Survey firms map farms, power lines and forests far from runways and mains power. They need an unmanned survey aircraft that takes off and lands vertically from a small clearing, cruises on a fixed wing for a working day, and carries either a mapping camera or a heavier sensor pod. Two people bring it by van. On firm ground it moves under its own power to a clear spot before lift-off. It works outdoors in dry weather, in dust and on short grass.

This is a premium product: buyers pay for time in the air. The maker is a small aircraft workshop without a laminating room. Its suppliers cover casting, machining, sheet and board cutting, moulding, forming, printing, joinery, tube, springs, rubber and electronics.

| Need | Target or limit |
|---|---|
| Output | 120 a year |
| Take-off mass | 50 kg at most |
| Payload, camera included | 15 kg |
| Top speed | 180 km/h |
| Endurance with the camera alone | 8 h |
| Vertical flight at full mass | 2 min per flight |
| Take-off site | up to 1,500 m |
| Span | 4.5 m at most |
| Customer's transport cases, inside | 2,000 x 650 x 650 mm; each module fits one |
| Mapping camera | 90 x 130 x 76 mm, 0.75 kg; two 38 mm lenses, 70 mm apart, looking down |
| Sensor pods | four M5 bolts on 80 x 70 mm; 200 mm deep |
| Flight load | 3.8 g, safety factor 1.5 |
| Landing | 1.5 times its weight on one main wheel |
| Emergency stop | by radio, and by a switch outside the reach of any rotor; cuts every propulsion drive |
| Setting up | two people, 20 min, hand tools |

## Design

## Two kinds of flight, two power sources

Hover at 50 kg needs 490 N. With four rotors of 610 mm that is 123 N and about 3.2 N m each at 6,300 rpm: 4 x 3.2 x 660 rad/s = 8.4 kW. Cruise needs a fraction of that, but for 8 h.

| Option | Sized at the limits | Verdict |
|---|---|---|
| Rotors only | 8.4 kW x 8 h = 67 kWh, 370 kg of battery at 180 Wh/kg | impossible |
| Tilting electric rotors | about 1.9 kW x 8 h = 15 kWh, over 80 kg | too heavy |
| Engine for lift and cruise | needs 8.4 kW and a gearbox to every rotor | heavy, complex |
| Fixed electric lift rotors, petrol engine for cruise | 4.55 kg battery, 10 litres of petrol | chosen |

The price is four stopped rotors dragging through cruise.

## Booms that carry rotors and tail

A propeller in the nose would blow exhaust oil over the lenses, so the engine pushes from behind. Two booms, 1,180 mm apart, carry the rotors and pass the propeller to reach the tail. An inverted V-tail joins them at its apex: two panels do the work of three and brace the booms.

The rotors' centre lies 122 mm ahead of the main axle, and the centre of gravity belongs there. The tank's middle is 8 mm from it, the pods hang under it, and the battery in the nose balances engine and tail.

The rear rotors and the 533 mm propeller overlap fore and aft. Sideways the gap is at least 590 - 305 - 266.5 = 18.5 mm. A 710 mm rotor would strike the propeller.

## Wing and span

The span is 3.92 m over winglets, with about 1 m² of wing counting the centre. At 3.8 g each panel lifts about 730 N, centred 680 mm outside its root: 500 N m. There the 25.9 x 20 mm carbon joiner stands alone, at 500,000 / 1,099 mm³ = 455 MPa, or 680 with the factor. Using the whole 4.5 m would add about a quarter, so I stop short and fit winglets.

## Rotor loads in the booms

At 8,000 rpm a rotor gives 123 x (8,000/6,300)² = 198 N. The 26 x 22 mm boom sees 198 x 495 mm = 98 N m where it leaves its socket: 117 MPa. Between the booms the 7075 socket carries about 103 N m alone. Beside its cable slot that is 103,000 x 17 / 16,700 mm⁴ = 105 MPa.

## Drives

| Axis | Needed | Available |
|---|---|---|
| Lift rotors | 3.2 N m in hover, 5.2 at 8,000 rpm | 5 rated, 8 peak, direct drive |
| Pusher | 50 m/s; 406 mm pitch at 8,500 rpm advances 58 m/s | 5.2 kW, 5.9 N m |
| Ailerons | about 0.8 N m at 50 m/s, full travel | 2 N m, 3 peak |
| Ruddervators | about 0.6 N m | 2 N m, 3 peak |
| Throttle | under 1 N m, estimated | 2 N m |
| Steering, standing | 91 N x 0.8 x 32 mm trail = 2.3 N m | 2 N m, 3 peak |

The servo arms are 20 mm long and the horns' pins lie 20 mm below the hinge, so torque passes about 1:1 at neutral. At full travel one way the surfaces get about 0.8 of it, still 1.6 N m. Each lift motor runs in two 6901 bearings. Only 0.6 mm part its magnets from its stator, and grit drawn in through the 16 mm holes in the bell or the 12 mm holes below could jam there. Stainless mesh with 0.4 mm openings is bonded over them, and the bushes round the front motors' leads still have to be filled with silicone, which the model doesn't show. The 1 mm slit under the turning bell stays open. The blades swing on clamped steel bushes and fold for transport.

## Gear under a hanging pod

The pod posts end 240 mm above the ground. Both main legs are one 10 mm strip of 7075. One wheel at 736 N bends it with 174 N m at the outer bolt: 174,000 / 575 mm³ = 303 MPa. The rear keel hanger takes 79 per cent of the 200 N m about the centre line, which puts 2.3 kN on an outer M4 screw. The nose wheel trails on a link against a polyurethane spring.

## Making 120 a year without laminating

| Pieces | Material | Process and what it asks |
|---|---|---|
| Fuselage, deck, fairings, hatch, wing and tail skins | polycarbonate, 1.0 to 1.5 mm | vacuum-formed in hollow tools, routed; draft, no undercuts |
| Frames, ribs, webs, shelves | birch plywood, 3 to 9 mm | laser; flat, self-locating tenons |
| Lids, ledges, scoop, belly panel, winglets, tail blocks | PA12 | sintered; no tools for small closed shapes |
| Cowl | PA6-GF30, 1.8 mm | injection moulded; one straight pull; heat beside the mufflers to be measured, with shields added if PA6 would soften |
| Tank | HDPE, 3 mm | rotational moulding; rounded corners |
| Keel plate and its hangers, root and stub ribs | 7075 | laser |
| Main bow; boom sockets | 7075 | laser and rolling; sawn tube |
| Motor bases, bells, pods, clamps | 6061 | turned, milled |
| Shafts, bushes, axles | stainless 303 | turned |
| Ailerons, ruddervators | spruce | sawn wedges |

Petrol attacks polycarbonate, so the filler sits in a nylon lid. Engine, servos, wheels, propeller, blades, carbon tubes, mesh and all electronics but the power board are bought.

## Power, signals and fuel

Hover draws 8.4 kW / 0.85 / 51.8 V = 190 A. The 14S pack feeds 35 mm² leads through an arming plug, contactor, current sensor and four 150 A fuses; each controller has a 10 mm² pair. The engine's generator recharges the pack in cruise at 2 A: a little over three hours put back the 6.3 Ah that 2 min of hover take.

The contactor and ignition stay on only while both master switch and autopilot allow it. The switch is under the nose, 305 mm outside the front rotor discs. Fuel, vent and charging lines cross above the wing sleeve. The compass sits in a wing tip, 1.1 m from the lift leads.

## Assembly and service

Frames, keel and shelves go together round the tank, and engine, nose leg and wiring with them; then come the two fuselage halves and the deck. Camera, power board and autopilot rise through the belly on one tray. Two deck lids reach hoses, fuses and plugs. The tank itself is built in.

In the field the wings slide on the joiner, mate their connectors blind and take one lock screw each. Four bolts hold the booms, two union nuts the tail, one screw the hatch.

Two chocks and a tail stand are to come with the aircraft; they aren't in the model yet and have to be drawn before release. For engine starts the chocks lie ahead of the main wheels, each on a 3 m cord. Two people pull them clear sideways with the engine idling, one beyond each wing tip: the cords end 3.27 m from the centre line, the wing tips at 1.96 m and the rotors' reach at 0.9 m. The stand is forked and 345 mm high. It goes under a boom, just ahead of the union nut, before the battery is unstrapped, and stays until the battery is strapped in again.

## Check against the brief

| Target | Verdict |
|---|---|
| 120 a year | processes suit it; cost not worked out |
| 50 kg with 15 kg payload | missed with full fuel: the budget is 27 kg empty, but the pieces add up to an estimated 29 kg before cables, so fuel drops below 6 kg |
| 180 km/h | to be tested; 5.2 kW x 0.7 / 50 m/s allows 73 N of drag |
| 8 h | to be tested; 7.4 kg of petrol at 0.5 kg/kWh and 65 per cent propeller efficiency allows 40 N at 30 m/s, a lift-to-drag ratio of 9.5 at 39 kg, before the generator's load, which has to be worked out and taken off |
| 2 min vertical | met by calculation: 80 per cent of 16 Ah at 190 A lasts 4 min |
| 1,500 m site | met by calculation: 4 x 198 x 0.86 = 680 N, 1.4 times the weight |
| Span | met, 3.92 m |
| Transport | met, with only 5 mm free on each side; the fuselage is 640 wide, about 540 high and 1,570 long with its propeller level |
| Camera, pods | met at rest, 240 mm for a 200 mm pod; clearance in a hard landing to be tested |
| 3.8 g x 1.5 | to be tested; the joiner decides: its supplier has to show more than 680 MPa in bending, or its wall must grow |
| One-wheel landing | to be drop-tested; bow at 303 MPa, the 8 mm axle at 736 N x 13 mm / 50 mm³ = 190 MPa by the wheel. At the bow the arm is 22 mm: about 320 MPa, above the steel's yield of some 240 unless the nut's preload carries it, so the stud must get thicker or stronger first |
| Stop | met in the circuit; to be tested |
| 20 min | to be tested |
| Moving on firm ground; dust, short grass | steering and dust open, see below; rolling on grass to be tested |

Weak spots still open: the main axles' studs, as in the table, and steering at standstill, which uses peak torque; steering needs a stronger servo or a trail of 27 mm at most. Four others can hurt someone: the 18.5 mm propeller gap; unsealed lift motors; no wheel brakes; and a tail that needs a stand when the battery is out.

The model that follows has no smaller propeller, no brakes and no lighter airframe, and all four points hold up its release:

1. Tie the aircraft down and measure how far engine mounts and booms let the tips sway together. If the gap is too little, the propeller has to shrink, at the cost of thrust.
2. Run the lift motors at full load in blown dust and grit: finer dust still gets in, grains of up to 1 mm can enter by the slit under the bell and jam the motor until a labyrinth narrows that slit to under 0.6 mm, and the mesh leaves only 44 per cent of each opening free, which costs cooling.
3. Test how far the aircraft rolls on a slope after an ignition cut; it may still need brakes.
4. Ask the buyer whether 15 kg pods may fly on part fuel, filled by weight. If not, the empty aircraft has to come down to 50 - 15 - 7.4 = 27.6 kg, cables included.

design.py (build123d, millimetres) builds the pieces and their assembly, and ends with product, the parts list, where each made piece names the folder of its shop programs. Its other words: bodies: what moves as one, the first standing still; joins: how the copies of a body hold; joints: a tree, each at 0 in the pose drawn; stops: copies that meet at the end of a range; loops: pins that close a linkage; followers: pushed along until they touch; rolls: how it runs on the floor; springs: their two ends; cables: drawn only; order: each copy with the way it comes from, and how far; show: about six seconds of the product at work; along: threaded on before the wire is fixed; yearly: how many are made in a year; spec: the ratings, loads, sizes and flows of such a product; drives: what moves each axis; tools: tool points with their payload; balances: it walks, flies, swims or balances. Part 1 of 5:

FILE: design.py
"""Twin-boom VTOL survey drone: four electric lift rotors, a gasoline pusher, an inverted V-tail and three wheels.

Airframe coordinates: x forward from the main axle, y toward the left wing, z up from the boom axes.
"""
import math
from bisect import bisect
from functools import cache

from build123d import *


# ---- Stance and wheels
GROUND_ANGLE = 2
MAIN_AXLE_Z, MAIN_WHEEL_Y, MAIN_WHEEL_D, MAIN_WHEEL_W, MAIN_HUB_D, MAIN_HUB_W = -345, 272, 100, 34, 42, 26
NOSE_AXLE_X, NOSE_WHEEL_D, NOSE_WHEEL_W, NOSE_HUB_D, NOSE_HUB_W = 657, 70, 22, 30, 20
NOSE_AXLE_Z = MAIN_AXLE_Z - (MAIN_WHEEL_D - NOSE_WHEEL_D) / 2 / math.cos(math.radians(GROUND_ANGLE)) - NOSE_AXLE_X * math.tan(math.radians(GROUND_ANGLE))
SIT = Pos(0, 0, MAIN_WHEEL_D / 2) * Rot(0, -GROUND_ANGLE, 0) * Pos(0, 0, -MAIN_AXLE_Z)

POD_WALL, DECK_WALL, WING_WALL, PRINT_WALL, COWL_WALL = 1.5, 1.2, 1.0, 1.2, 1.8
BOND = 0.15  # glue line between a skin and what it lies on
RIM = 0.08  # each skin ends this far from its parting
SEAM = 0.6  # gap round hatch, belly panel, cowl and servo covers
ROUTER_R = 3  # corners of routed openings
DRESSING = 0.2  # the small skins are drawn this much thinner at their routed edges
TAPE_T, NOSE_LAP, KEEL_TAPE_W = 0.4, 12, 40  # glass tape, bonded inside the seams
KEEL_TAPES = {"rear": (-240, 335), "front": (591, 1000)}

# ---- Fuselage: x, half width, bottom, widest line, top
POD = [(-440, 58, -58, 8, 66), (-295, 92, -112, -5, 77), (-200, 104, -133, -16, 79), (-60, 114, -150, -30, 80), (100, 118, -156, -36, 78),
       (300, 118, -160, -41, 74), (560, 115, -166, -49, 68), (660, 111, -166, -53, 61), (755, 104, -164, -59, 48), (850, 91, -159, -68, 25),
       (900, 80, -156, -75, 8), (950, 66, -151, -84, -16), (1000, 46, -143, -97, -47), (1030, 27, -134, -108, -79), (1050, 7, -125, -118, -111)]
POD_FULLNESS = (2.4, 3)  # above and below the widest line; 2 is an ellipse
POD_DRAFT = 1.5
FIREWALL_X, NOSE_X, NOSE_Z = -295, 1046, -116
HATCH_X, HATCH_SLOPE, HATCH_LENGTH, HATCH_SCREW_X, SILL_W = 590, 13.5, 405, 612, 8
HATCH_OPENING = HATCH_LENGTH + 2 * SEAM
WING_Z = 27  # parting plane of wing and deck
GNSS_X, FILLER_X, ALTIMETER_X, ALTIMETER_D = 566, 140, 816, 18
VENT_AT, VENT_BUSH_D, VENT_OUT, DRAIN_X, DRAIN_D = (-98, -18), 10, 12, -260, 32  # tank vent; the engine bay's drain, which lets a key reach the throttle servo
BELLY_X, BELLY_W, BELLY_R = (346, 580), 180, 12  # the opening under the camera
BELLY_SCREWS, BELLY_TONGUE, TONGUE_PLAY = [(357, -30), (357, 30)], (40, (-157, -153)), 0.6
STRINGER_AT, STRINGER_LEAN, STRINGER_H = (101, -125), 57, 16  # y and z of its foot
LIDS = {"tank": ((112, 322), 110), "avionics": ((356, 532), 130)}  # openings in the deck: x and width
LID_R, LID_SCREW_INSET, LEDGE_IN, LEDGE_OUT, LEDGE_T, LEDGE_BOSS = 10, 7, 6, 10, 2, (11, 10)

FRAMES = {"firewall": (FIREWALL_X, 9), "rear": (-82, 6), "middle": (336, 6), "hatch": (HATCH_X - 6, 6), "gear": (703, 9), "nose": (850, 4)}
SHELF_T, TENON_W, TENON_PLAY = 4, 20, 0.2
# Shelves: from frame, to frame, underside, thickness, half width, y of the tenons
SHELVES = {"engine": ("firewall", "rear", -66, SHELF_T, 72, 50), "keel": ("rear", "middle", -143, 8, 45, 0),
           "avionics": ("middle", "hatch", -44, SHELF_T, 102, 85), "battery": ("hatch", "nose", -96, SHELF_T, 76, 45)}
CENTRE_RIB_Y, CENTRE_RIB_T, CENTRE_RIB_Z, CENTRE_TENON_Z = 89, 9, 15, 32
# The keel's ends pass through their frames and are screwed to a hanger on each, which is bonded and bolted to the plywood
KEEL_END_W, KEEL_SCREW_Y, KEEL_HANGER_T = 76, (-31, -11, 11, 31), 4
KEEL_HANGER, KEEL_HANGER_WINDOW = [(34, -144), (48, -137), (88, -92), (88, -70)], (72, (-126, -96))
FRAME_BOLTS = [(s * y, z) for y, z in ((76, -82), (26, -82), (52, -114)) for s in (-1, 1)]
# Leads and hoses cross the tank's bay side by side, over the wing sleeve. Their slots in its two frames are closed with fuel-proof sealant
OVER_SPAR, LANE_SLOT_H, POWER_LANES, SIGNAL_LANES, ENGINE_LANES = 57, 8, (26, 34, 42, 50), (57, 62), (6, 10, 15, 20)
TANK_X, TANK_W, TANK_Z, TANK_WALL = (-69, 329), 200, (-133, 18), 3  # 10 litres, centred under the rotors
TANK_FOOT_R, TANK_TOP_R, TANK_END_R = 55, 32, 12
TANK_THINNING = 0.25  # the floor comes out of the mould this much thinner
TANK_PORTS, TANK_PORT_D, TANK_SEAL_T, HOSE_D = [(175, -10), (275, 0), (300, VENT_AT[1])], 12, 1.5, 6  # feed, filler, vent: all under the tank lid
CLUNK_X, CLUNK_D = (-20, 2), 10
TANK_STRAP_X, BATTERY_STRAP_X, STRAP_W = (55, 230), (735, 810), 25
BATTERY_X, BATTERY = 655, (190, 152, 68)
CAMERA_X, LENS_Y, LENS_D, CAMERA_MOUNTS = 440, 35, 38, (50, 100)
BUS_X, BUS_T, BUS_W, BUS_L, BUS_FIXING_Y, BUS_FOOT = 372, 4, 20, 124, 56, (72, 4)  # the minus bar; its base's foot: y of the screws, thickness
MAIN_LEAD_Y, MAIN_LEAD_D, POWER_LEAD_D, PHASE_LEAD_D = 10, 11, 6.5, 4.5  # 35, 10 and 6 mm2
LUG_T, LUG_REACH, ANGLED_LUG = 2, 28, (11, 24)  # from the screw to the barrel's end; the angled lug's offset and height
CHARGE_LEAD_D, CHARGER_LUG_T, CHARGER_LUG = 3, 0.8, (9, 12)  # 1.5 mm2; its lug's thickness, offset and height
ARMING_Z, ARMING, ARMING_PIN_D = 6, (44, 20), 12
TRAY_X, TRAY_W, TRAY_WINDOW = (398, 574), 168, ((471, 577), 132)  # camera, board and autopilot drop out on this tray
TRAY_SCREWS, TEE_NUT_D = [(x, y) for x in (420, 545) for y in (-75, 75)], 5.5
BOARD_AT, BOARD, BOARD_R, BOARD_T, BOARD_HOLES, BOARD_SPACER = (523, 25), (100, 74), 3, 1.6, (90, 64), 12
BOARD_PLUGS = {"supply": (-41, 17), "switch": (-25, 31), "left wing": (-42, -2), "right wing": (-42, -19), "throttle": (-27, -31), "ignition": (-11, -20), "autopilot": (8, -31),
               "steering": (44, -14), "payload": (44, 2), "contactor": (44, 16)}
SWITCH_X, SWITCH_D, SWITCH_L = 875, 20, 20  # the stop, under the nose and in reach from ahead of the rotors
# Housings: x, y, length, width, height
BOXES = {"autopilot": (522, -42, 84, 44, 16), "radio": (451, -44, 38, 52, 14), "contactor": (451, 8, 38, 44, 28), "current": (451, 50, 38, 32, 24), "fuses": (408, 0, 40, 116, 28),
         "airspeed": (625, -56, 24, 18, 10), "ignition": (-196, 44, 64, 42, 26), "regulator": (-196, -40, 70, 45, 22), "backup": (-122, 30, 40, 72, 34)}
AUTOPILOT_PAD_T = 6

# ---- Wing: y, leading edge, trailing edge
ROOT_Y, TIP_Y = 320, 1805
WING = [(ROOT_Y, 226, -102), (TIP_Y, 168, -30)]
UPPER, LOWER = 0.105, 0.033  # depth of the section above and below the parting, per chord
# Strakes and wing stubs: y, leading edge, trailing edge, depth above and below the parting
STRAKE = [(0, 860, -520, 40, 14), (93, 590, -283, 38, 14), (125, 510, -228, 37, 14), (180, 405, -178, 36, 13), (250, 303, -136, 35, 12),
          (ROOT_Y, 226, -102, 34, 11), (400, 146, -58, 34, 11)]
BLEND, BLEND_FRONT, BLEND_REAR = 27, 330, 170  # depth of the fillet between back and strakes, and the lengths over which it runs out
FAIRING_X = (-250, 560)
# Winglet: y, height above the parting, leading edge, trailing edge, cant, depth as a share of the wing's
WINGLET = [(TIP_Y + RIM, 0, 168, -30, 0, 1), (1825, 0, 158, -32, 6, 0.92), (1845, 3, 135, -38, 20, 0.82), (1866, 13, 104, -52, 40, 0.74), (1888, 39, 64, -69, 54, 0.7),
           (1918, 85, 7, -96, 57, 0.7), (1948, 130, -49, -123, 57, 0.7), (1959, 147, -71, -133, 57, 0.6)]
WINGLET_CANT, WINGLET_SWEEP, SPIGOT = 43, 48, 15  # the spigot is how far winglets and tail blocks reach into their skins
SPAR_X, SPAR_Z, SPAR_D, JOINER_D, TUBE_PLAY = 118, 9, 30, 26, 0.1
JOINER_END, INNER_SPAR_END = 640, 860
OUTER_SPAR, SPAR_BUSH, TIP_SPAR = (JOINER_END + 2, 1368), (1288, 1368), (1288, 1728)  # the joiner floats between the two outer spars
OUTER_SPAR_BORE, TIP_SPAR_D = 23, 20
DRAG_PIN_X, DRAG_PIN_Z, DRAG_PIN_D, DRAG_PIN, LOCK_Y = -20, 7.5, 10, (292, 618), 304
ROOT_PLUG_X, ROOT_PLUG_Z, ROOT_PLUG = 68, 10, (56, 16)
# Ribs: inner face and thickness
RIBS = {"root": (ROOT_Y + RIM, 4), "inner boom": (564, 6), "outer boom": (610, 6), "spar": (850, 3), "aileron": (1068, 3), "servo": (1360, 3), "outer": (1600, 3), "tip": (1720, 3)}
AILERON_Y, AILERON_L, AILERON_CHORD, AILERON_Z = 1437, 724, 55, 4.7
# Shear webs, which tie the spar tube to both skins: their span, and the tube that they lie on
WEBS = {"root": ((325, 563), SPAR_D), "boom": ((617, 849), SPAR_D), "middle": ((861, 1067), JOINER_D), "aileron": ((1072, 1359), JOINER_D), "servo": ((1369, 1599), TIP_SPAR_D)}
WEB_T, EDGE_STRIP, EDGE_STRIP_L = 3, (4, 22), 748  # the trailing edge's strip, from that edge
COMPASS_X, COMPASS = 78, (30, 14, 10)  # on the left tip rib, 1.1 m from the nearest lift lead

# ---- Booms and tail
BOOM_Y, BOOM_D, BOOM_WALL = 590, 26, 2
SOCKET, SOCKET_D, SOCKET_WALL, CABLE_SLOT, CABLE_SLOT_W = (-75, 225), 32, 2.9, (38, 100), 16
PYLON_X, PYLON_W, PYLON_DEPTH, PYLON_DRAFT = (-25, 175), 52, 20, 35
HANGER_X, HANGER_T, HANGER_W, HANGER_TOP, HANGER_SCREW_Z = (150, 0), 12, 40, 43, 35
FRONT_BOOM, REAR_BOOM, TAIL_STUB = (135, 670), (-1056, 15), (-1200, -1080)
BOOM_OUTLETS, OUTLET_D = (34, 17, 0), 10  # cable holes under the rear motor, from its axis
FRONT_OUTLETS = (460, 477, 494)  # in the front boom's inboard side
CLOCK_PIN_D, POD_PIN_X = 3, -64  # spring pins set each motor upright on its boom
COUPLING_X, UNION_THREAD = -1062, (30, 1)  # the face where the tail parts from the boom; M30 x 1
TAIL_SLOPE, TAIL_BOSS_D = 37.5, 30
TAIL_SPAN = BOOM_Y / math.cos(math.radians(TAIL_SLOPE))
TAIL_TE, TAIL_ROOT_LE, TAIL_APEX_LE = -1356, -1134, -1231
TAIL_DEPTH = 0.055  # half the thickness, per chord
FIN_SPAN, FIN_LE = 150, -1224
TAIL_SKIN = (-700, -26)  # along the panel, which rises from the boom toward -y
RUDDER_Y, RUDDER_L, RUDDER_CHORD = -345, 612, 46
TAIL_SPAR_AT, TAIL_SPAR_T, TAIL_RIB_Y = 0.2, 6, -290  # its place is a share of the chord
APEX_JOINER_X, APEX_ARM, APEX_SCREW = (-1252, -1310), (38, 7, 6), 22  # arm: length, height, thickness

# ---- Servo drives. In a drive's frame the hinge is the y axis, x points to the servo, and the arms point to -z
ARM_R, ARM_T, ROD_T, ROD_PLAY = 20, 4, 5, 0.1
ARM_FACE = -ROD_T / 2 - ROD_PLAY
SHORT_ROD, LONG_ROD, HORN_X, SERVO_Z = 65, 100, -12, -2.5
SERVO, SERVO_FACE, SERVO_NOSE = (36, 34, 15), -8, 8  # case; y of its output face; from the shaft to the near end
SERVO_SCREWS = [(-20, -25), (0, -25)]
BAY_X, BAY_Y, BAY_SCREWS, COVER_T = (17, 73), (-60, 20), (44, 70), 1.5
COVER_Z = SERVO_Z - SERVO[2] / 2
HINGE_SPAR, HINGE_PIN_D, HINGE_INSET = (3, 7), 4, 50
HORN_TANG, HORN_SKIN, HORN_EYE_D = (-30, -10), 1.3, 9  # the tang lies along the surface's back, under this much wood

# ---- Lift motors and rotors
FRONT_MOTOR, REAR_MOTOR = (720, 0), (-475, 19)  # x, and z of the base
MOTOR_D, MOTOR_H, MOTOR_BASE_D, MOTOR_PCD, LEAD_R, LEAD_D = 92, 36, 88, 50, 30, 12
MOTOR_BEARINGS_Z, STATOR_Z, STATOR_D, STATOR_BORE, SLOTS, POLES = (5, 22), (10, 26), 80, 32, 24, 28
SCREEN_T, BELL_SCREEN, LEAD_SCREEN_D = 0.4, (34, 80), 15  # mesh over the air openings: on the bell, and under the lead holes that stay free
HUB_Z, HUB_PCD, HUB_PLATE_T, BLADE_ROOT_T, TOP_PLATE_T, BLADE_PIVOT = 44, 23, 3, 7, 2, 35
BLADE_BUSH_D, BLADE_BOLT_HOLE, BLADE_SHIM, BLADE_PLAY = 8, 5.1, (18, 0.5), 0.1  # each blade swings on a clamped bush, between two PTFE washers
BLADE_FOLD = (-129, 136)  # back until it meets the hub, and forward until it meets the top plate
ROTOR_D, ROTOR_PITCH = 610, 215
# Blade: radius, chord, thickness, and how far the chord's middle lies behind the radius
LIFT_BLADE = [(56, 22, 6, 0), (80, 38, 6, 5), (115, 54, 5.5, 10), (160, 50, 4.5, 8), (210, 41, 3.5, 6), (260, 30, 2.5, 4), (292, 21, 1.8, 4), (ROTOR_D / 2, 10, 1.2, 7)]
ROTOR_ANGLES, ROTOR_HANDS = (102, 62, 35, 37), (-1, 1, 1, -1)  # front left, front right, rear left, rear right; 1 turns anticlockwise from above
POD_DEPTH, POD_ROOF, POD_BORE = 12, 4, 76
SLEEVE_DEPTH = 17  # behind the lugs
SLEEVE, SLEEVE_D, LUG_L, LUG_W, LUG_Z, SLIT, PINCH_Z, CLAMP_PLAY = (-94, -47), 32, 24, 19, -27, 3, -21, 0.05
CLAMP_X, CLAMP_T, CLAMP_W, CLAMP_SCREW_Y, MOTOR_PLATE_T = 58, 12, 44, 16, 3
ESC, ESC_SCREW_X = (88, 16, 36), 39
SADDLE_X, SADDLE_FACE, SADDLE_DROP, SADDLE_RING = 560, 20, 5, (24, 10, 1.5)  # the front controller lies inboard of its boom, in the rotor's wash; rings: place, width, wall

# ---- Engine, cowl and pusher
ENGINE_Z, ENGINE_PATTERN, ENGINE_MOUNT_L = 20, 66, 15
THROTTLE_AT = (-350, -30, SHELVES["engine"][2] + SHELF_T + SERVO[2] / 2)
EXHAUST_X, EXHAUST_Y, SHIELD_AT, SHIELD_T = -335, 68, (65, -35), 1
PROP_X, PROP_ANGLE, PROP_D, PROP_PITCH, PROP_HUB_T, PROP_PCD, PROP_PILOT = -436, 42, 533, 406, 28, 29, 10
PROP_STEEPEST, ROTOR_STEEPEST = 34, 24  # blade angles near the root
PROP_BLADE = [(0, 50, 48, 0), (17, 46, 41, 0), (34, 36, 24, 0), (52, 34, 14, 0), (90, 42, 9, 0), (140, 44, 7, 1), (190, 38, 5.5, 2), (232, 29, 4.2, 3), (256, 19, 3.4, 4), (PROP_D / 2, 10, 3, 5)]
# Cowl: x, half width, bottom, widest line, top, and the half width, bottom and top of its cheeks
COWL = [(FIREWALL_X - SEAM, 92, -112, -5, 77, 140, -60, 54.5), (-335, 85, -101, -2, 74, 138.5, -59, 54), (-372, 78, -88, 1, 72, 134, -58, 53.5),
        (-400, 72, -74, 5, 70, 114, -54, 51.5), (-420, 60, -54, 11, 68, 82, -42, 50), (-432, 44, -24, 20, 63, 44, -14, 46)]
COWL_SCREW_X, COWL_SCREW_Y, COWL_BLOCK = -306, 10, (17, 34, 11)
CHEEK_FULLNESS = (3.2, 3.2)
# Scoop: x, half width, top
SCOOP = [(-270, 34, 76), (-232, 40, 99), (-192, 43, 123), (-152, 45, 139), (-114, 46, 147), (-80, 46, 148)]
SCOOP_WINDOW, SCOOP_SCREW = ((-238, -104), 32), (-252, 0, 81.5)  # the scoop is the engine bay's lid

# ---- Landing gear
BOW_T, BOW_TOP, BOW_Y, BOW_R, BOW_FOOT = 10, -156, 250, 166, -361
BOW_X, BOW_FOOT_W, BOW_BOLTS, BOW_SPACER_D = (-13, 27), 28, [(x, s * y) for x, y in ((-4, 22), (18, 35)) for s in (-1, 1)], 12
PAYLOAD_POINTS = [(x, y) for x in (82, 162) for y in (-35, 35)]  # M5, under the centre of gravity
POST_L, POST_STUD, POST_THREAD = 15, 7, 9  # the payload's bolts end in these blind posts, short of the tank
STRUT_X, STRUT_D, JOURNAL_D, SPRING_BORE = 689, 16, 12, 12.5
BLOCK_Z, BLOCK, BLOCK_SCREWS = (-156, -116), (28, 38), [(y, z) for y in (-14, 14) for z in (-143, -129)]
BLOCK_BORE, ARM_SHOULDER, STEERING_ARM_T, STEERING_PIN_D = 21, 14.2, 8.5, 3
KNUCKLE_TOP, KNUCKLE_W, KNUCKLE_SEAT = -292, 25, 16
LINK_PIVOT, LINK_PUSH, LINK_TRAVEL, LINK_T, LINK_PIN_D, LINK_PLAY = (21, -329), (0, -334), 28, 3, 6, 0.2
PLUNGER_L, PLUNGER_STROKE, KNUCKLE_BOLT_HOLE = 40, 11, 4.1
# A polyurethane spring of about 75 N/mm, which also damps: 90 N at the wheel when extended, 290 N after 31 mm, where it fills its bore and becomes the bump stop
SPRING_D, SPRING_FITTED, SPRING_FREE = 11, 55, 58

# ---- Standard parts
PITCH = {3: 0.5, 4: 0.7, 5: 0.8, 6: 1, 8: 1.25}
CLEARANCE = {2.2: 2.5, 3: 3.4, 4: 4.5, 5: 5.5, 8: 8.1}
FITTED_HOLE = 4.2  # for the M4 bolts that work in shear
BEARINGS = {"686": (6, 13, 5), "688": (8, 16, 5), "6901": (12, 24, 6)}
PRESS, PIN_PRESS, BEARING_PRESS, RING_PRESS = 0.03, 0.02, 0.01, 0.005  # interference: plain parts, pins, outer rings, inner rings
SLIP, RING_SLIP = 0.05, 0.02  # play of parts and of inner rings that come apart by hand
X, Y, Z = Vector(1, 0, 0), Vector(0, 1, 0), Vector(0, 0, 1)


# ================================================================ Drawing aids

def fair(rows, x):
    """The row at x, on curves that pass through the rows and never overshoot them; straight beyond the ends."""
    k = min(max(bisect([r[0] for r in rows], x) - 1, 0), len(rows) - 2)
    h = rows[k + 1][0] - rows[k][0]
    t, out = (x - rows[k][0]) / h, []
    for i in range(1, len(rows[0])):
        before, rate, after = ((rows[j + 1][i] - rows[j][i]) / (rows[j + 1][0] - rows[j][0]) for j in (max(k - 1, 0), k, min(k + 1, len(rows) - 2)))
        p, q = (2 * a * rate / (a + rate) if a * rate > 0 else 0 for a in (before, after))
        bow = h * t * (1 - t) * ((p - rate) * (1 - t) - (q - rate) * t) if 0 < t < 1 else 0
        out.append(rows[k][i] + rate * h * t + bow)
    return out


def steps(first, last, count):
    return [first + (last - first) * k / count for k in range(count + 1)]


def middle(span):
    return (span[0] + span[1]) / 2


def size(span):
    return span[1] - span[0]


def circle(diameter, count, start=0):
    """Points evenly spaced on a pitch circle."""
    return [(diameter / 2 * math.cos(math.radians(a)), diameter / 2 * math.sin(math.radians(a))) for a in steps(start, start + 360, count)[:-1]]


def corners(length, width, x=0, y=0):
    return [(x + a * length / 2, y + b * width / 2) for a in (-1, 1) for b in (-1, 1)]


def border(inside, a, b):
    """The place between a (inside) and b (outside) where inside() ends."""
    for _ in range(30):
        a, b = ((a + b) / 2, b) if inside((a + b) / 2) else (a, (a + b) / 2)
    return a


def curve(points):
    return Edge.make_spline([Vector(p) for p in points], parameters=list(range(len(points))))


def ring(*runs):
    """A closed outline of splines (lists of points) and corners (single points), joined by straight lines."""
    runs = [[Vector(p) for p in r] if isinstance(r, list) else [Vector(r)] for r in runs]
    edges = []
    for run, following in zip(runs, runs[1:] + runs[:1]):
        edges += [curve(run)] if len(run) > 1 else []
        edges += [Edge.make_line(run[-1], following[0])] if (run[-1] - following[0]).length > 1e-6 else []
    return Wire(edges)


def outline(*runs):
    """Such an outline in the XY plane, as a face that looks up."""
    face = Face(ring(*runs))
    return face if face.normal_at().Z > 0 else -face


def slab(x=(-3000, 3000), y=(-3000, 3000), z=(-3000, 3000), r=0):
    """A block between the given faces; r rounds its upright edges."""
    block = Solid.make_box(size(x), size(y), size(z), Plane((x[0], y[0], z[0])))
    return block.fillet(r, block.edges().filter_by(Axis.Z)) if r else block


def about(width, centre=0):
    return centre - width / 2, centre + width / 2


def rod(start, end, d):
    way = Vector(end) - Vector(start)
    return Solid.make_cylinder(d / 2, way.length, Plane(start, z_dir=way))


def turned(*profile):
    """A body of revolution about Z, from corners (diameter, z) or (diameter, z, chamfer)."""
    points, out = [Vector(p[0] / 2, 0, p[1]) for p in profile], []
    for k, (p, here) in enumerate(zip(profile, points)):
        out += [here + (points[j % len(points)] - here).normalized() * p[2] for j in (k - 1, k + 1)] if len(p) > 2 else [here]
    return Solid.revolve(Face(Wire.make_polygon(out)), 360, Axis.Z)


def hole(at, along, d, depth, kind="drill", blind=False):
    """A hole for the drill jig or the mill: drill, ream or tap, from its mouth; depth is that of the full diameter."""
    return dict(at=Vector(at), along=Vector(along).normalized(), d=d, depth=depth, kind=kind, blind=blind)


def bearing_seat(name):
    """Bore and depth of a press seat for the outer ring."""
    return BEARINGS[name][1] - BEARING_PRESS, BEARINGS[name][2]


def point_length(d):
    return d / 2 / math.tan(math.radians(59))


def drill(holes):
    """Cuts holes from the part in hand. A blind thread has three pitches of core hole under it."""
    for h in holes:
        d, depth = h["d"], h["depth"]
        core, floor = (d - PITCH[d], depth + 3 * PITCH[d]) if h["kind"] == "tap" else (d, depth)
        end = [(core, depth)] * (core < d) + [(core, floor)] * (core < d) + [(0, floor + point_length(core))] if h["blind"] else [(0, depth)]
        add(Location(Plane(h["at"], z_dir=h["along"])) * turned((0, -2), (d, -2), (d, depth), *end), mode=Mode.SUBTRACT)


def round_holes(places, d):
    with Locations(*places):
        Circle(d / 2, mode=Mode.SUBTRACT)


def window(x, y, r=0):
    with Locations((middle(x), middle(y))):
        RectangleRounded(size(x), size(y), r, mode=Mode.SUBTRACT) if r else Rectangle(size(x), size(y), mode=Mode.SUBTRACT)


def plate(sketch, thickness, holes=()):
    """A flat piece about its middle plane."""
    with BuildPart() as piece:
        extrude(sketch.sketch, thickness / 2, dir=Z, both=True)
        drill(holes)
    return piece.part


def mirrored(part):
    with BuildPart() as piece:
        add(part.mirror(Plane.XZ))
    return piece.part


def unit(*solids, less=()):
    """The outside of a bought part."""
    with BuildPart() as piece:
        add(list(solids))
        if less:
            add(list(less), mode=Mode.SUBTRACT)
    return piece.part


def frame(at, z=Z, x=None):
    return Location(Plane(at, x_dir=x, z_dir=z))


def across(place, flip="y"):
    """The mirror image of a place on the left side; the piece's own axis flip is the one that turns round."""
    plane = Plane(place)
    origin, x, z = (Vector(v.X, -v.Y, v.Z) for v in (plane.origin, plane.x_dir, plane.z_dir))
    return frame(origin, -z if flip == "z" else z, -x if flip == "x" else x)


def sides(*places, flip="y"):
    return [*places, *(across(p, flip) for p in places)]


WING_FRAME = Pos(0, 0, WING_Z)
HATCH_FRAME = Pos(HATCH_X, 0, WING_Z) * Rot(0, HATCH_SLOPE, 0)
TAIL_FRAME = Pos(0, BOOM_Y, 0) * Rot(-TAIL_SLOPE, 0, 0)
AILERON_SWEEP = math.degrees(math.atan2(WING[1][2] - WING[0][2], TIP_Y - ROOT_Y))
AILERON_HINGE = Pos(fair(WING, AILERON_Y)[1] + AILERON_CHORD, AILERON_Y, AILERON_Z) * Rot(0, 0, -AILERON_SWEEP)  # on the wing
RUDDER_HINGE = Pos(TAIL_TE + RUDDER_CHORD, RUDDER_Y, 0)  # on the tail panel


# ================================================================ Outer forms

def pod_row(x, inset=0):
    """Half width, bottom, widest line and top of the fuselage, or of a surface that far inside it."""
    row, ahead = fair(POD, x), fair(POD, x + 1)
    half, bottom, top = (inset * math.hypot(1, ahead[i] - row[i]) for i in (0, 1, 3))
    return row[0] - half, row[1] + bottom, row[2], row[3] - top


def pod_point(row, angle):
    """y and z on a section, from its top (0) over its left side to its bottom (180)."""
    half, bottom, mid, top = row
    s, c = math.sin(math.radians(angle)), math.cos(math.radians(angle))
    n, high = (POD_FULLNESS[0], top - mid) if c > 0 else (POD_FULLNESS[1], mid - bottom)
    r = (abs(s) ** n + abs(c) ** n) ** (-1 / n)
    return half * r * s, mid + r * c * (high - math.tan(math.radians(POD_DRAFT)) * half * r * abs(s))


def pod_angle(row, z):
    return border(lambda a: pod_point(row, a)[1] > z, 0, 180)


def pod_width(x, z, inset=0):
    row = pod_row(x, inset)
    return pod_point(row, pod_angle(row, z))[0]


def belly(x, y, inset=0):
    row = pod_row(x, inset)
    return pod_point(row, border(lambda a: pod_point(row, a)[0] < abs(y), 180, 90))[1]


def pod_side(x, inset=0):
    row = pod_row(x, inset)
    return [(x, *pod_point(row, a)) for a in steps(0, 180, 20)]


def pod_stations():
    """Stations from behind the firewall to the nose, closer together where the nose rounds off."""
    first, last = FIREWALL_X - 1, NOSE_X + 3
    return [first + (last - first) * (0.12 * t + 0.88 * math.sin(t * math.pi / 2)) for t in (0, 0.012, 0.024, *steps(0, 1, 28)[1:])]


def hatch_width(u, v, inset=0):
    """Half the nose's width at u along the hatch and v above its rim."""
    at = (HATCH_FRAME * Pos(u, 0, v)).position
    return pod_width(at.X, at.Z, inset)


def hatch_crown(u, inset=0):
    return border(lambda v: hatch_width(u, v, inset) > 0.01, 0, 90)


def hatch_arch(u, inset=0):
    """The hatch's section from rim to rim, carried on a little below the rim."""
    crown = hatch_crown(u, inset)
    side = [(u, hatch_width(u, v, inset), v) for v in (crown - (crown + 2) * t ** 2 for t in steps(1, 0, 8)[:-1])]
    return side + [(u, 0, crown)] + [(u, -y, v) for _, y, v in side[::-1]]


def hatch_stations():
    return steps(-11, HATCH_LENGTH + 2, 16)


def upper_shape(s):
    """The upper line of every aerofoil, 1 at its crest; s runs from 0 at the leading edge to 1."""
    return 1.5 * math.sqrt(3 * s) * (1 - s) if 0 < s < 1 else 0


def lower_shape(s):
    return math.sqrt(5 * s) * (1.25 * (1 - s)) ** 2 if 0 < s < 1 else 0


def foil_height(le, te, depth, shape, x, inset=0):
    """Height of one side of a section at x, or of the line that lies inset inside it."""
    height = lambda at: WING_WALL + BOND + depth * (le - te) * shape((le - at) / (le - te))
    return min(height(x + inset * math.sin(a)) - inset * math.cos(a) for a in steps(-0.4, math.pi / 2, 14))


def aerofoil(le, te, depth, shape, inset=0):
    """x and height along one side of a section, from nose to tail."""
    places = [le - inset - (le - te - 2 * inset) * (1 - math.cos(a)) / 1.5 for a in steps(0, 2 * math.pi / 3, 12)]
    return [(x, foil_height(le, te, depth, shape, x, inset)) for x in places]


def wing_section(y, upper):
    return (*fair(WING, y), *((UPPER, upper_shape) if upper else (LOWER, lower_shape)))


def tail_section(y, upper=True):
    le = TAIL_ROOT_LE + ((TAIL_ROOT_LE - TAIL_APEX_LE) / TAIL_SPAN if y < 0 else (FIN_LE - TAIL_ROOT_LE) / FIN_SPAN) * y
    return le, TAIL_TE, TAIL_DEPTH, upper_shape


def panel_line(section, y, upper, inset=0):
    return [(x, y, z if upper else -z) for x, z in aerofoil(*section(y, upper), inset)]


def panel_skin(section, span, upper):
    """One skin of a tapered panel, with its rim at the parting z = 0."""
    def rib_line(y):
        outer, inner = panel_line(section, y, upper), panel_line(section, y, upper, WING_WALL)
        rim = lambda k: [(line[k][0], y, RIM if upper else -RIM) for line in (outer, inner)]
        return ring(outer, *rim(-1), inner[::-1], *rim(0)[::-1])
    return Solid.make_loft([rib_line(y) for y in span], ruled=True)


def panel_body(section, span, upper, inset=0, past=-RIM):
    """All that lies within one skin's outer face, or within a face inset inside it; it goes on past the parting."""
    def rib_line(y):
        line, z = panel_line(section, y, upper, inset), -past if upper else past
        return ring(line, (line[-1][0], y, z), (line[0][0], y, z))
    return Solid.make_loft([rib_line(y) for y in span], ruled=True)


def foil(le, te, above, below, lower=lower_shape, inset=0):
    """A closed aerofoil in the plane y = 0; an inset one ends where it gets thin."""
    top, bottom = aerofoil(le, te, above, upper_shape, inset), aerofoil(le, te, below, lower, inset)
    keep = -1 if inset else None
    return ring([(x, 0, z) for x, z in top[1:keep][::-1]] + [(le - inset, 0, 0)] + [(x, 0, -z) for x, z in bottom[1:keep]])


def tail_foil(y, inset=0):
    return Pos(0, y, 0) * foil(*tail_section(y)[:3], TAIL_DEPTH, upper_shape, inset)


def strake_height(x, y, upper=True):
    """Height of the deck above the parting, or depth of the fairing below it."""
    le, te, above, below = fair(STRAKE, abs(y))
    s, edge = (le - x) / (le - te), DECK_WALL + BOND
    if not upper:
        return edge + below * lower_shape(s)
    fade = math.sin(math.pi / 2 * max(min((HATCH_X - x) / BLEND_FRONT, (x - FIREWALL_X) / BLEND_REAR, 1), 0))
    half, _, mid, top = fair(POD, x)
    n, y, blend = POD_FULLNESS[0], abs(y) / (1 + 0.4 * fade ** 2), BLEND * math.sqrt(fade) + 4
    back = mid + (top - mid - math.tan(math.radians(POD_DRAFT)) * y) * max(1 - (y / half) ** n, 0) ** (1 / n) - WING_Z
    back = max(back, 0) if abs(back) > blend else (back + blend) ** 2 / (4 * blend)
    shelf = edge + fade * above * upper_shape(s)
    return shelf + back * (1 - shelf / (top - WING_Z))


def strake_inner(x, y, upper=True, inset=DECK_WALL + BOND):
    """The same for a surface that lies inset inside."""
    z = strake_height(x, y, upper)
    dx, dy = z - strake_height(x + 0.1, y, upper), z - strake_height(x, abs(y) + 0.1, upper)
    slope = math.hypot(dx, dy) or 1
    return min(strake_height(x + inset * math.sin(a) * dx / slope, abs(y) + inset * math.sin(a) * dy / slope, upper) - inset * math.cos(a) for a in steps(0, math.pi / 2, 6))


def strake_width(x):
    if x >= HATCH_X or x <= FIREWALL_X:
        return pod_width(x, WING_Z)
    width = border(lambda y: fair(STRAKE, y)[1] < x < fair(STRAKE, y)[0], 0, 2 * ROOT_Y)
    return width if width < ROOT_Y else ROOT_Y + 50 * math.tanh((width - ROOT_Y) / 50)


def strake_arch(x, upper, inset=0):
    """The section of the deck from rim to rim, or of the left fairing from inside the fuselage to its rim."""
    width = strake_width(x) - inset * math.hypot(1, (strake_width(x + 2) - strake_width(x - 2)) / 4)
    first, angles = (0, steps(-1.5, 1.5, 30)) if upper else (80, steps(0, 1.45, 12))
    places = [first + (width - first) * math.sin(a) / math.sin(angles[-1]) for a in angles]
    high = [max(strake_inner(x, y, upper, inset - DRESSING * (not upper and y < 140)), 0.5) if inset else strake_height(x, y, upper) for y in places]
    high = [DECK_WALL + BOND - inset / 2 if abs(y) > width - 0.01 else z for y, z in zip(places, high)]
    return [(x, y, z if upper else -z) for y, z in zip(places, high)]


def strake_stations(upper):
    first, last = (FIREWALL_X, HATCH_X) if upper else FAIRING_X
    return steps(first - 1, last + 1, 42 if upper else 34)


def strake_skin(upper):
    """The deck, or the left fairing under it, before it is trimmed."""
    def section(x):
        outer, inner = strake_arch(x, upper), strake_arch(x, upper, DECK_WALL)
        rim = lambda k: [(x, line[k][1], RIM if upper else -RIM) for line in (outer, inner)]
        return ring(outer, *rim(-1), inner[::-1], *(rim(0)[::-1] if upper else []))
    return Solid.make_loft([section(x) for x in strake_stations(upper)])


def deck_top(x, y=0):
    return WING_Z + strake_height(x, y)


def under_deck(span, half, lift=BOND):
    """All that lies below the deck's back, raised by lift."""
    arch = lambda x: [(x, y, deck_top(x, y) + lift) for y in steps(-half, half, 8)]
    return Solid.make_loft([ring(arch(x), (x, half, 0), (x, -half, 0)) for x in steps(*span, 4)])


def within_deck(span, half, inset):
    """All that lies more than inset under the deck's back."""
    arch = lambda x: [(x, y, WING_Z + strake_inner(x, y, True, inset)) for y in steps(-half, half, 12)]
    return Solid.make_loft([ring(arch(x), (x, half, 0), (x, -half, 0)) for x in steps(*span, 6)])


def reach(half, bottom, mid, top, fullness, y, z):
    """How far a full oval reaches from the point (0, 10) in the direction y, z."""
    def inside(r):
        n, high = (fullness[0], top - mid) if 10 + r * z > mid else (fullness[1], mid - bottom)
        return abs(r * y / half) ** n + abs((10 + r * z - mid) / high) ** n < 1
    return border(inside, 0, 200)


def cowl_section(x, inset=0):
    """The fuselage's oval and the cheeks' oval, blended."""
    def radius(at, y, z):
        half, bottom, mid, top, cheek, low, high = fair(COWL[::-1], at)
        return (reach(half, bottom, mid, top, POD_FULLNESS, y, z) ** 14 + reach(cheek, low, (low + high) / 2, high, CHEEK_FULLNESS, y, z) ** 14) ** (1 / 14)
    points = []
    for z, y in circle(2, 36):
        r = radius(x, y, z)
        r -= inset * math.hypot(1.1, radius(x + 1, y, z) - r)
        points.append(Vector(x, r * y, 10 + r * z))
    return Wire([Edge.make_spline(points, periodic=True, parameters=list(range(len(points) + 1)))])


def scoop_section(x, inset=0):
    half, top = fair(SCOOP, x)
    side = [(x, *pod_point((half - inset, 0, 60, top - 1.2 * inset), a)) for a in steps(90, 0, 6)]
    return ring((x, half - inset, 50 - inset), side + [(x, -y, z) for _, y, z in side[-2::-1]], (x, inset - half, 50 - inset))


def blade_section(rows, pitch, hand, r, lift=1, steepest=ROTOR_STEEPEST):
    """A section of a twisted blade along x. hand: the side (y) of its leading edge; lift: the way (z) it pulls."""
    chord, thick, back = fair(rows, r)
    twist, camber = min(math.atan2(pitch, 2 * math.pi * r), math.radians(steepest) * min(r / 90, 1) ** 2), min(r / 50, 1) ** 2
    points = []
    for c, s in circle(2, 12):
        u, v = chord / 2 * c - back, thick / 2 * s * (1 + camber * (0.25 * c + 0.1 * s))
        points.append(Vector(r, hand * (u * math.cos(twist) - v * math.sin(twist)), lift * (u * math.sin(twist) + v * math.cos(twist))))
    return Wire([Edge.make_spline(points, periodic=True, parameters=list(range(len(points) + 1)))])


def blade_stations(rows, count):
    first, last = rows[0][0], rows[-1][0]
    return [first + (last - first) * (t + math.sin(t * math.pi / 2)) / 2 for t in steps(0, 1, count)]


# ================================================================ Fuselage

def belly_holes(side):
    """Holes of one fuselage half: bow spacers and payload points; the tank vent on the right."""
    places = [(x, abs(y), BOW_SPACER_D + 1) for x, y in BOW_BOLTS if y > 0] + [(x, abs(y), 12) for x, y in PAYLOAD_POINTS if y > 0]
    places += [(VENT_AT[0], -VENT_AT[1], VENT_BUSH_D + 2 * BOND)] * (side < 0)
    return [hole((x, side * y, belly(x, y) - 2), Z, d, 9) for x, y, d in places]


SEAM_HOLES = [(STRUT_X, STRUT_D + 4), (ALTIMETER_X, ALTIMETER_D + 2 * BOND), (SWITCH_X, SWITCH_D + 2 * BOND), (DRAIN_X, DRAIN_D)]  # on the keel line: x, diameter


def belly_opening(grow=0):
    return slab(about(size(BELLY_X) + 2 * grow, middle(BELLY_X)), about(BELLY_W + 2 * grow), (-200, -110), BELLY_R + grow)


@cache
def pod_shell():
    with BuildPart() as shell:
        add(Solid.make_loft([ring(pod_side(x), pod_side(x, POD_WALL)[::-1]) for x in pod_stations()]))
        add(slab(x=(FIREWALL_X, NOSE_X - RIM), y=(RIM, 200), z=(-200, WING_Z - RIM)), mode=Mode.INTERSECT)
        add(HATCH_FRAME * slab(x=(-5, HATCH_OPENING), z=(0, 200)), mode=Mode.SUBTRACT)
        add(rod((SPAR_X, 0, WING_Z + SPAR_Z), (SPAR_X, 200, WING_Z + SPAR_Z), SPAR_D + 2 * BOND), mode=Mode.SUBTRACT)
        add([belly_opening(), *[rod((x, 0, -180), (x, 0, -100), d) for x, d in SEAM_HOLES]], mode=Mode.SUBTRACT)
    return shell.part


def fuselage_half(side):
    with BuildPart() as half:
        add(pod_shell() if side > 0 else pod_shell().mirror(Plane.XZ))
        drill(belly_holes(side))
    return half.part


def make_fuselage_left():
    return fuselage_half(1)


def make_fuselage_right():
    return fuselage_half(-1)


def keel_tape(name):
    """Lapped on both halves along the keel."""
    def section(x):
        half = lambda inset, s: [(x, s * y, belly(x, y, POD_WALL + BOND + inset)) for y in steps(0, KEEL_TAPE_W / 2, 3)]
        return ring(half(0, -1)[::-1], half(0, 1), half(TAPE_T, 1)[::-1], half(TAPE_T, -1))
    strut = slab(about(STRUT_D + 2, STRUT_X), (-KEEL_TAPE_W, 0))
    openings = [(x, 0, d) for x, d in SEAM_HOLES] + [(*p, BOW_SPACER_D + 1) for p in BOW_BOLTS] + [(*VENT_AT, VENT_BUSH_D + 1)]
    return unit(Solid.make_loft([section(x) for x in steps(*KEEL_TAPES[name], 16)]), less=[strut, *[rod((x, y, -180), (x, y, -100), d + 1) for x, y, d in openings]])


@cache
def belly_body(inset=0):
    """The fuselage round the belly's opening, filled, or what lies that far inside it."""
    section = lambda line: ring(line, [(x, -y, z) for x, y, z in line[::-1]])
    return Solid.make_loft([section(pod_side(x, inset)) for x in steps(BELLY_X[0] - 10, BELLY_X[1] + 10, 5)])


def screw_seats(body, axes):
    """Where each axis first meets the body, square to its face."""
    return [frame(at + normal * 0.05, normal) for at, normal in (body.find_intersection_points(axis)[0] for axis in axes)]


@cache
def belly_screws():
    return screw_seats(belly_body(), [Axis((*p, -200), Z) for p in BELLY_SCREWS])


def make_belly_panel():
    """Closes the camera's bay, with a port for each lens; its tongue goes into the hatch bulkhead"""
    width, (low, high) = BELLY_TONGUE
    with BuildPart() as panel:
        add(belly_body())
        add(belly_opening(-SEAM), mode=Mode.INTERSECT)
        add([belly_body(POD_WALL), *[rod((CAMERA_X, s * LENS_Y, -180), (CAMERA_X, s * LENS_Y, -140), LENS_D + 4) for s in (-1, 1)]], mode=Mode.SUBTRACT)
        add([seat * rod((0, 0, 1), (0, 0, -4), CLEARANCE[4]) for seat in belly_screws()], mode=Mode.SUBTRACT)
        with BuildSketch(Plane.XZ):
            front, foot = BELLY_X[1] - 2, belly(BELLY_X[1], 0) + POD_WALL - 0.2
            Polygon((front - 14, foot), (front, foot), (front, low), (HATCH_X - 2, low), (HATCH_X, low + 1), (HATCH_X, high - 1), (HATCH_X - 2, high), (front - 5, high), align=None)
        extrude(amount=width / 2, both=True)
    return panel.part


def make_belly_block():
    """Bonded to the middle frame, with two brass inserts for the belly panel's screws"""
    x, y = BELLY_SCREWS[1]
    with BuildPart() as block:
        add(slab((frame_x("middle")[1], x + 8), about(2 * y + 16), (-200, -144)))
        add(belly_body(POD_WALL + BOND), mode=Mode.INTERSECT)
        add([seat * rod((0, 0, 0), (0, 0, -12), 5) for seat in belly_screws()], mode=Mode.SUBTRACT)
    return block.part


STRINGER = Pos(0, *STRINGER_AT) * Rot(90 + STRINGER_LEAN, 0, 0)


def make_stringer():
    """Stands on the skin beside the belly's opening, and stiffens its edge"""
    def inside(x, v):
        return all(p.Y < pod_width(x, p.Z, POD_WALL + RIM) for p in ((STRINGER * Pos(x, v, w)).position for w in about(SHELF_T)))
    span = about(size(shelf_x("avionics")) - 2 * BOND, middle(BELLY_X))
    foot = [(x, border(lambda v: inside(x, v), STRINGER_H, -10)) for x in steps(*span, 6)]
    with BuildSketch() as sketch:
        add(outline(foot, (span[1], STRINGER_H), (span[0], STRINGER_H)))
    return plate(sketch, SHELF_T)


def deck_holes():
    return [hole((x, 0, strake_height(x, 0) + 1), -Z, d, 5) for x, d in ((GNSS_X, 8), (SCOOP_SCREW[0], CLEARANCE[4]))]


def scoop_window():
    return slab(SCOOP_WINDOW[0], about(2 * SCOOP_WINDOW[1]), (20, 80), 10)


def lid_opening(name, grow=0):
    span, width = LIDS[name]
    return slab(about(size(span) + 2 * grow, middle(span)), about(width + 2 * grow), (WING_Z, 120), LID_R + grow)


def make_deck():
    """The fuselage's back with the strakes and the tops of both wing stubs."""
    with BuildPart() as deck:
        add(strake_skin(True))
        add(slab(x=(FIREWALL_X, HATCH_X), y=about(2 * (ROOT_Y - RIM))), mode=Mode.INTERSECT)
        add([scoop_window(), *[Pos(0, 0, -WING_Z) * lid_opening(name) for name in LIDS]], mode=Mode.SUBTRACT)
        drill(deck_holes())
    return deck.part


LID_T = DECK_WALL + BOND
FILLER = Pos(FILLER_X, 0, deck_top(FILLER_X - 8))


def lid_layer(name, inset):
    span, width = LIDS[name]
    return within_deck(about(size(span) + 4 * LEDGE_OUT, middle(span)), width / 2 + LEDGE_OUT + 2, inset)


def lid_screws(name):
    places = about(size(LIDS[name][0]) - 2 * LID_SCREW_INSET, middle(LIDS[name][0]))
    return [frame((x, 0, deck_top(x) + 0.05), Vector(deck_top(x) - deck_top(x + 1), 0, 1), Y) for x in places]


def lid(name, *openings):
    with BuildPart() as piece:
        add(lid_layer(name, 0))
        add(lid_opening(name, -SEAM), mode=Mode.INTERSECT)
        add([lid_layer(name, LID_T), *openings, *[seat * rod((0, 0, 1), (0, 0, -4), CLEARANCE[4]) for seat in lid_screws(name)]], mode=Mode.SUBTRACT)
    return piece.part


def make_tank_lid():
    """Over the tank's three fittings and their hoses. It carries the filler, so that spills fall on nylon"""
    return lid("tank", FILLER * rod((0, 0, 2), (0, 0, -6), 10.2))


def make_avionics_lid():
    """Over the bus bar, the fuses, and the plugs of board and autopilot"""
    return lid("avionics")


def ledge(name):
    """Bonded under the rim of an opening in the deck, with two brass inserts for its lid's screws"""
    d, depth = LEDGE_BOSS
    with BuildPart() as piece:
        add(lid_opening(name, LEDGE_OUT))
        add([lid_opening(name, -LEDGE_IN), lid_layer(name, LID_T + LEDGE_T)], mode=Mode.SUBTRACT)
        add([seat * rod((0, 0, 1), (0, 0, -LID_T - depth), d) for seat in lid_screws(name)])
        add(lid_layer(name, LID_T + 0.02), mode=Mode.INTERSECT)
        add([seat * rod((0, 0, 1), (0, 0, -LID_T - depth - 1), 5) for seat in lid_screws(name)], mode=Mode.SUBTRACT)
    return piece.part


def make_tank_ledge():
    return ledge("tank")


def make_avionics_ledge():
    return ledge("avionics")


def fairing_edge():
    """The fairing's inner edge in plan, a glue line off the fuselage's side."""
    def y_at(x):
        return border(lambda y: y < pod_width(x, WING_Z - strake_height(x, y, False)) + BOND, 60, 130)
    return [(x, y_at(x)) for x in steps(FAIRING_X[0] - 10, FAIRING_X[1] + 10, 32)]


def fairing_holes(side=1):
    return [hole((DRAG_PIN_X, side * LOCK_Y, -6), Z, 10, 6)]


@cache
def make_root_fairing_left():
    edge = fairing_edge()
    with BuildPart() as fairing:
        add(strake_skin(False))
        with BuildSketch(Plane.XY.offset(-30)):
            add(outline(edge, (edge[-1][0], 400), (edge[0][0], 400)))
            with Locations((middle(FAIRING_X), 0)):
                Rectangle(size(FAIRING_X), 2 * (ROOT_Y - RIM), mode=Mode.INTERSECT)
        extrude(amount=40, mode=Mode.INTERSECT)
        drill(fairing_holes())
    return fairing.part


def make_root_fairing_right():
    return mirrored(make_root_fairing_left())


def hatch_rear_edge():
    """The hatch's rear edge in its own plan: an arc that follows the upright end of the deck."""
    lean = -math.tan(math.radians(HATCH_SLOPE))
    side = [(2 * SEAM + lean * v, hatch_width(lean * v, v)) for v in (hatch_crown(-10) * (1 - t ** 2) for t in steps(1, 0, 5)[:-1])]
    return side + [(2 * SEAM + lean * hatch_crown(-10), 0)] + [(u, -y) for u, y in side[::-1]]


HATCH_SCREW = frame((HATCH_SCREW_X, 0, pod_row(HATCH_SCREW_X)[3] + 0.05), Vector(pod_row(HATCH_SCREW_X)[3] - pod_row(HATCH_SCREW_X + 1)[3], 0, 1), Y)
LATCH_TOP = HATCH_SCREW * Pos(0, 0, -POD_WALL - 2 * BOND)


def hatch_holes():
    seat = Plane(HATCH_FRAME.inverse() * HATCH_SCREW)
    return [hole(seat.origin, -seat.z_dir, CLEARANCE[4], 4)]


def make_hatch():
    edge = hatch_rear_edge()
    with BuildPart() as hatch:
        add(Solid.make_loft([ring(hatch_arch(u), hatch_arch(u, POD_WALL - DRESSING * (u < 20))[::-1]) for u in hatch_stations()]))
        with BuildSketch(Plane.XY.offset(BOND)):
            add(outline((edge[0][0], 120), edge, (edge[0][0], -120), (HATCH_LENGTH, -120), (HATCH_LENGTH, 120)))
        extrude(amount=90, mode=Mode.INTERSECT)
        drill(hatch_holes())
    return hatch.part


def hatch_rail(span, v, inset=0):
    """A line along the left of the hatch opening, inside the skin at the heights v."""
    return [(u, min(hatch_width(u, h, POD_WALL + BOND) for h in v) - inset) for u in steps(*span, 16)]


def make_sill():
    """Bonded inside the rim of the hatch opening; the hatch's frame lies on it."""
    span, v = (2, HATCH_LENGTH - 30), (-SHELF_T, 0)
    with BuildSketch() as sketch:
        add(outline(hatch_rail(span, v), hatch_rail(span, v, SILL_W)[::-1]))
    return plate(sketch, SHELF_T)

def make_hatch_frame():
    """A hoop inside the hatch, whose tongue hooks under the nose."""
    v = (0, SHELF_T)
    outer, inner = hatch_rail((42, HATCH_LENGTH - 3), v), hatch_rail((54, HATCH_LENGTH - 25), v, SILL_W)
    other = lambda line: [(u, -y) for u, y in line[::-1]]
    tip = border(lambda u: hatch_width(u, SHELF_T, POD_WALL + BOND) > 12, HATCH_LENGTH, HATCH_LENGTH + 60)
    with BuildSketch() as sketch:
        add(outline(outer, (outer[-1][0], 12), (tip, 12), (tip, -12), (outer[-1][0], -12), other(outer)))
        add(outline(inner, other(inner)), mode=Mode.SUBTRACT)
    return plate(sketch, SHELF_T)


def make_latch_block():
    """Bonded to the hatch bulkhead, with a brass insert for the hatch's screw"""
    top = LATCH_TOP
    with BuildPart() as block:
        with BuildSketch(Plane.XZ):
            z = top.position.Z
            Polygon((HATCH_X, z - 24), (HATCH_SCREW_X + 8, z - 13), (HATCH_SCREW_X + 8, z + 4), (HATCH_X, z + 4), align=None)
        extrude(amount=7, both=True)
        add(top * slab(about(80), about(80), (0, 20)), mode=Mode.SUBTRACT)
        add(top * rod((0, 0, 1), (0, 0, -10), 5), mode=Mode.SUBTRACT)
    return block.part


def frame_x(name):
    return FRAMES[name][0], sum(FRAMES[name])


def frame_outline(name, top=None):
    """A frame's edge in y, z: inside the fuselage halves, and under the deck unless it ends at top."""
    rows = [pod_row(x, POD_WALL + (RIM if name == "firewall" else BOND)) for x in frame_x(name)]
    row = (min(r[0] for r in rows), max(r[1] for r in rows), rows[0][2], min(r[3] for r in rows))
    side = [pod_point(row, a) for a in steps(180, pod_angle(row, WING_Z if top is None else top), 12)]
    other = [(-y, z) for y, z in side[::-1]]
    if top is not None:
        return outline(side, other)
    width = side[-1][0] - 3
    arch = [(y, WING_Z + min(strake_inner(x, y) for x in frame_x(name))) for y in (width * math.sin(a) for a in steps(1.35, -1.35, 16))]
    return outline(side, arch, other)


def mortises(name):
    """The slots of a frame for the tenons of the shelves and centre ribs that end in it."""
    for first, last, z, thick, _, y in SHELVES.values():
        if name in (first, last) and y:
            for side in (-1, 1):
                window(about(TENON_W + TENON_PLAY, side * y), (z - TENON_PLAY / 2, z + max(thick + TENON_PLAY / 2, 0.75 * FRAMES[name][1])))
    if name in ("rear", "middle"):
        for side in (-1, 1):
            window(about(CENTRE_RIB_T + TENON_PLAY, side * CENTRE_RIB_Y), about(TENON_W + TENON_PLAY, CENTRE_TENON_Z))


ENGINE_POINTS = corners(ENGINE_PATTERN, ENGINE_PATTERN, 0, ENGINE_Z)
FIREWALL_PORT_Y, FUEL_PORT = 64, (-8, -43)


def make_firewall():
    with BuildSketch() as sketch:
        add(frame_outline("firewall"))
        mortises("firewall")
        round_holes([(0, ENGINE_Z - 6)], 40)  # cooling air from the scoop
        round_holes([(s * FIREWALL_PORT_Y, 5) for s in (-1, 1)], 28)  # plug leads, generator and timing wires
        round_holes([FUEL_PORT], 10)
        window(about(12, THROTTLE_AT[1]), about(18, THROTTLE_AT[2] + ARM_R - 2), 4)
    return plate(sketch, FRAMES["firewall"][1], firewall_holes())


def firewall_holes():
    t = FRAMES["firewall"][1]
    return [hole((*p, t / 2), -Z, CLEARANCE[5], t) for p in ENGINE_POINTS]


def tank_frame(name, keel_floor, *lanes):
    """A closed wall: it keeps the scoop's air and the tank's vapour from the electrics."""
    with BuildSketch() as sketch:
        add(frame_outline(name))
        mortises(name)
        window(about(KEEL_END_W + TENON_PLAY), (keel_floor, shelf_top("keel") + TENON_PLAY / 2))
        round_holes(FRAME_BOLTS, CLEARANCE[4])
        for first, last in lanes:
            window((first - 4, last + 4), about(LANE_SLOT_H, OVER_SPAR), 3)
    return plate(sketch, FRAMES[name][1])


def make_rear_frame():
    return tank_frame("rear", -200, (ENGINE_LANES[0], ENGINE_LANES[-1]), (VENT_AT[1], TANK_PORTS[0][1]))


def make_middle_frame():
    return tank_frame("middle", SHELVES["keel"][2] - TENON_PLAY / 2, (ENGINE_LANES[0], SIGNAL_LANES[1]), (-SIGNAL_LANES[0], -POWER_LANES[0]))


KEEL_SCREWS = [(y, SHELVES["keel"][2] + SHELVES["keel"][3] / 2) for y in KEEL_SCREW_Y]


def keel_hanger_holes():
    return [hole((*p, KEEL_HANGER_T / 2), -Z, FITTED_HOLE, KEEL_HANGER_T) for p in KEEL_SCREWS]
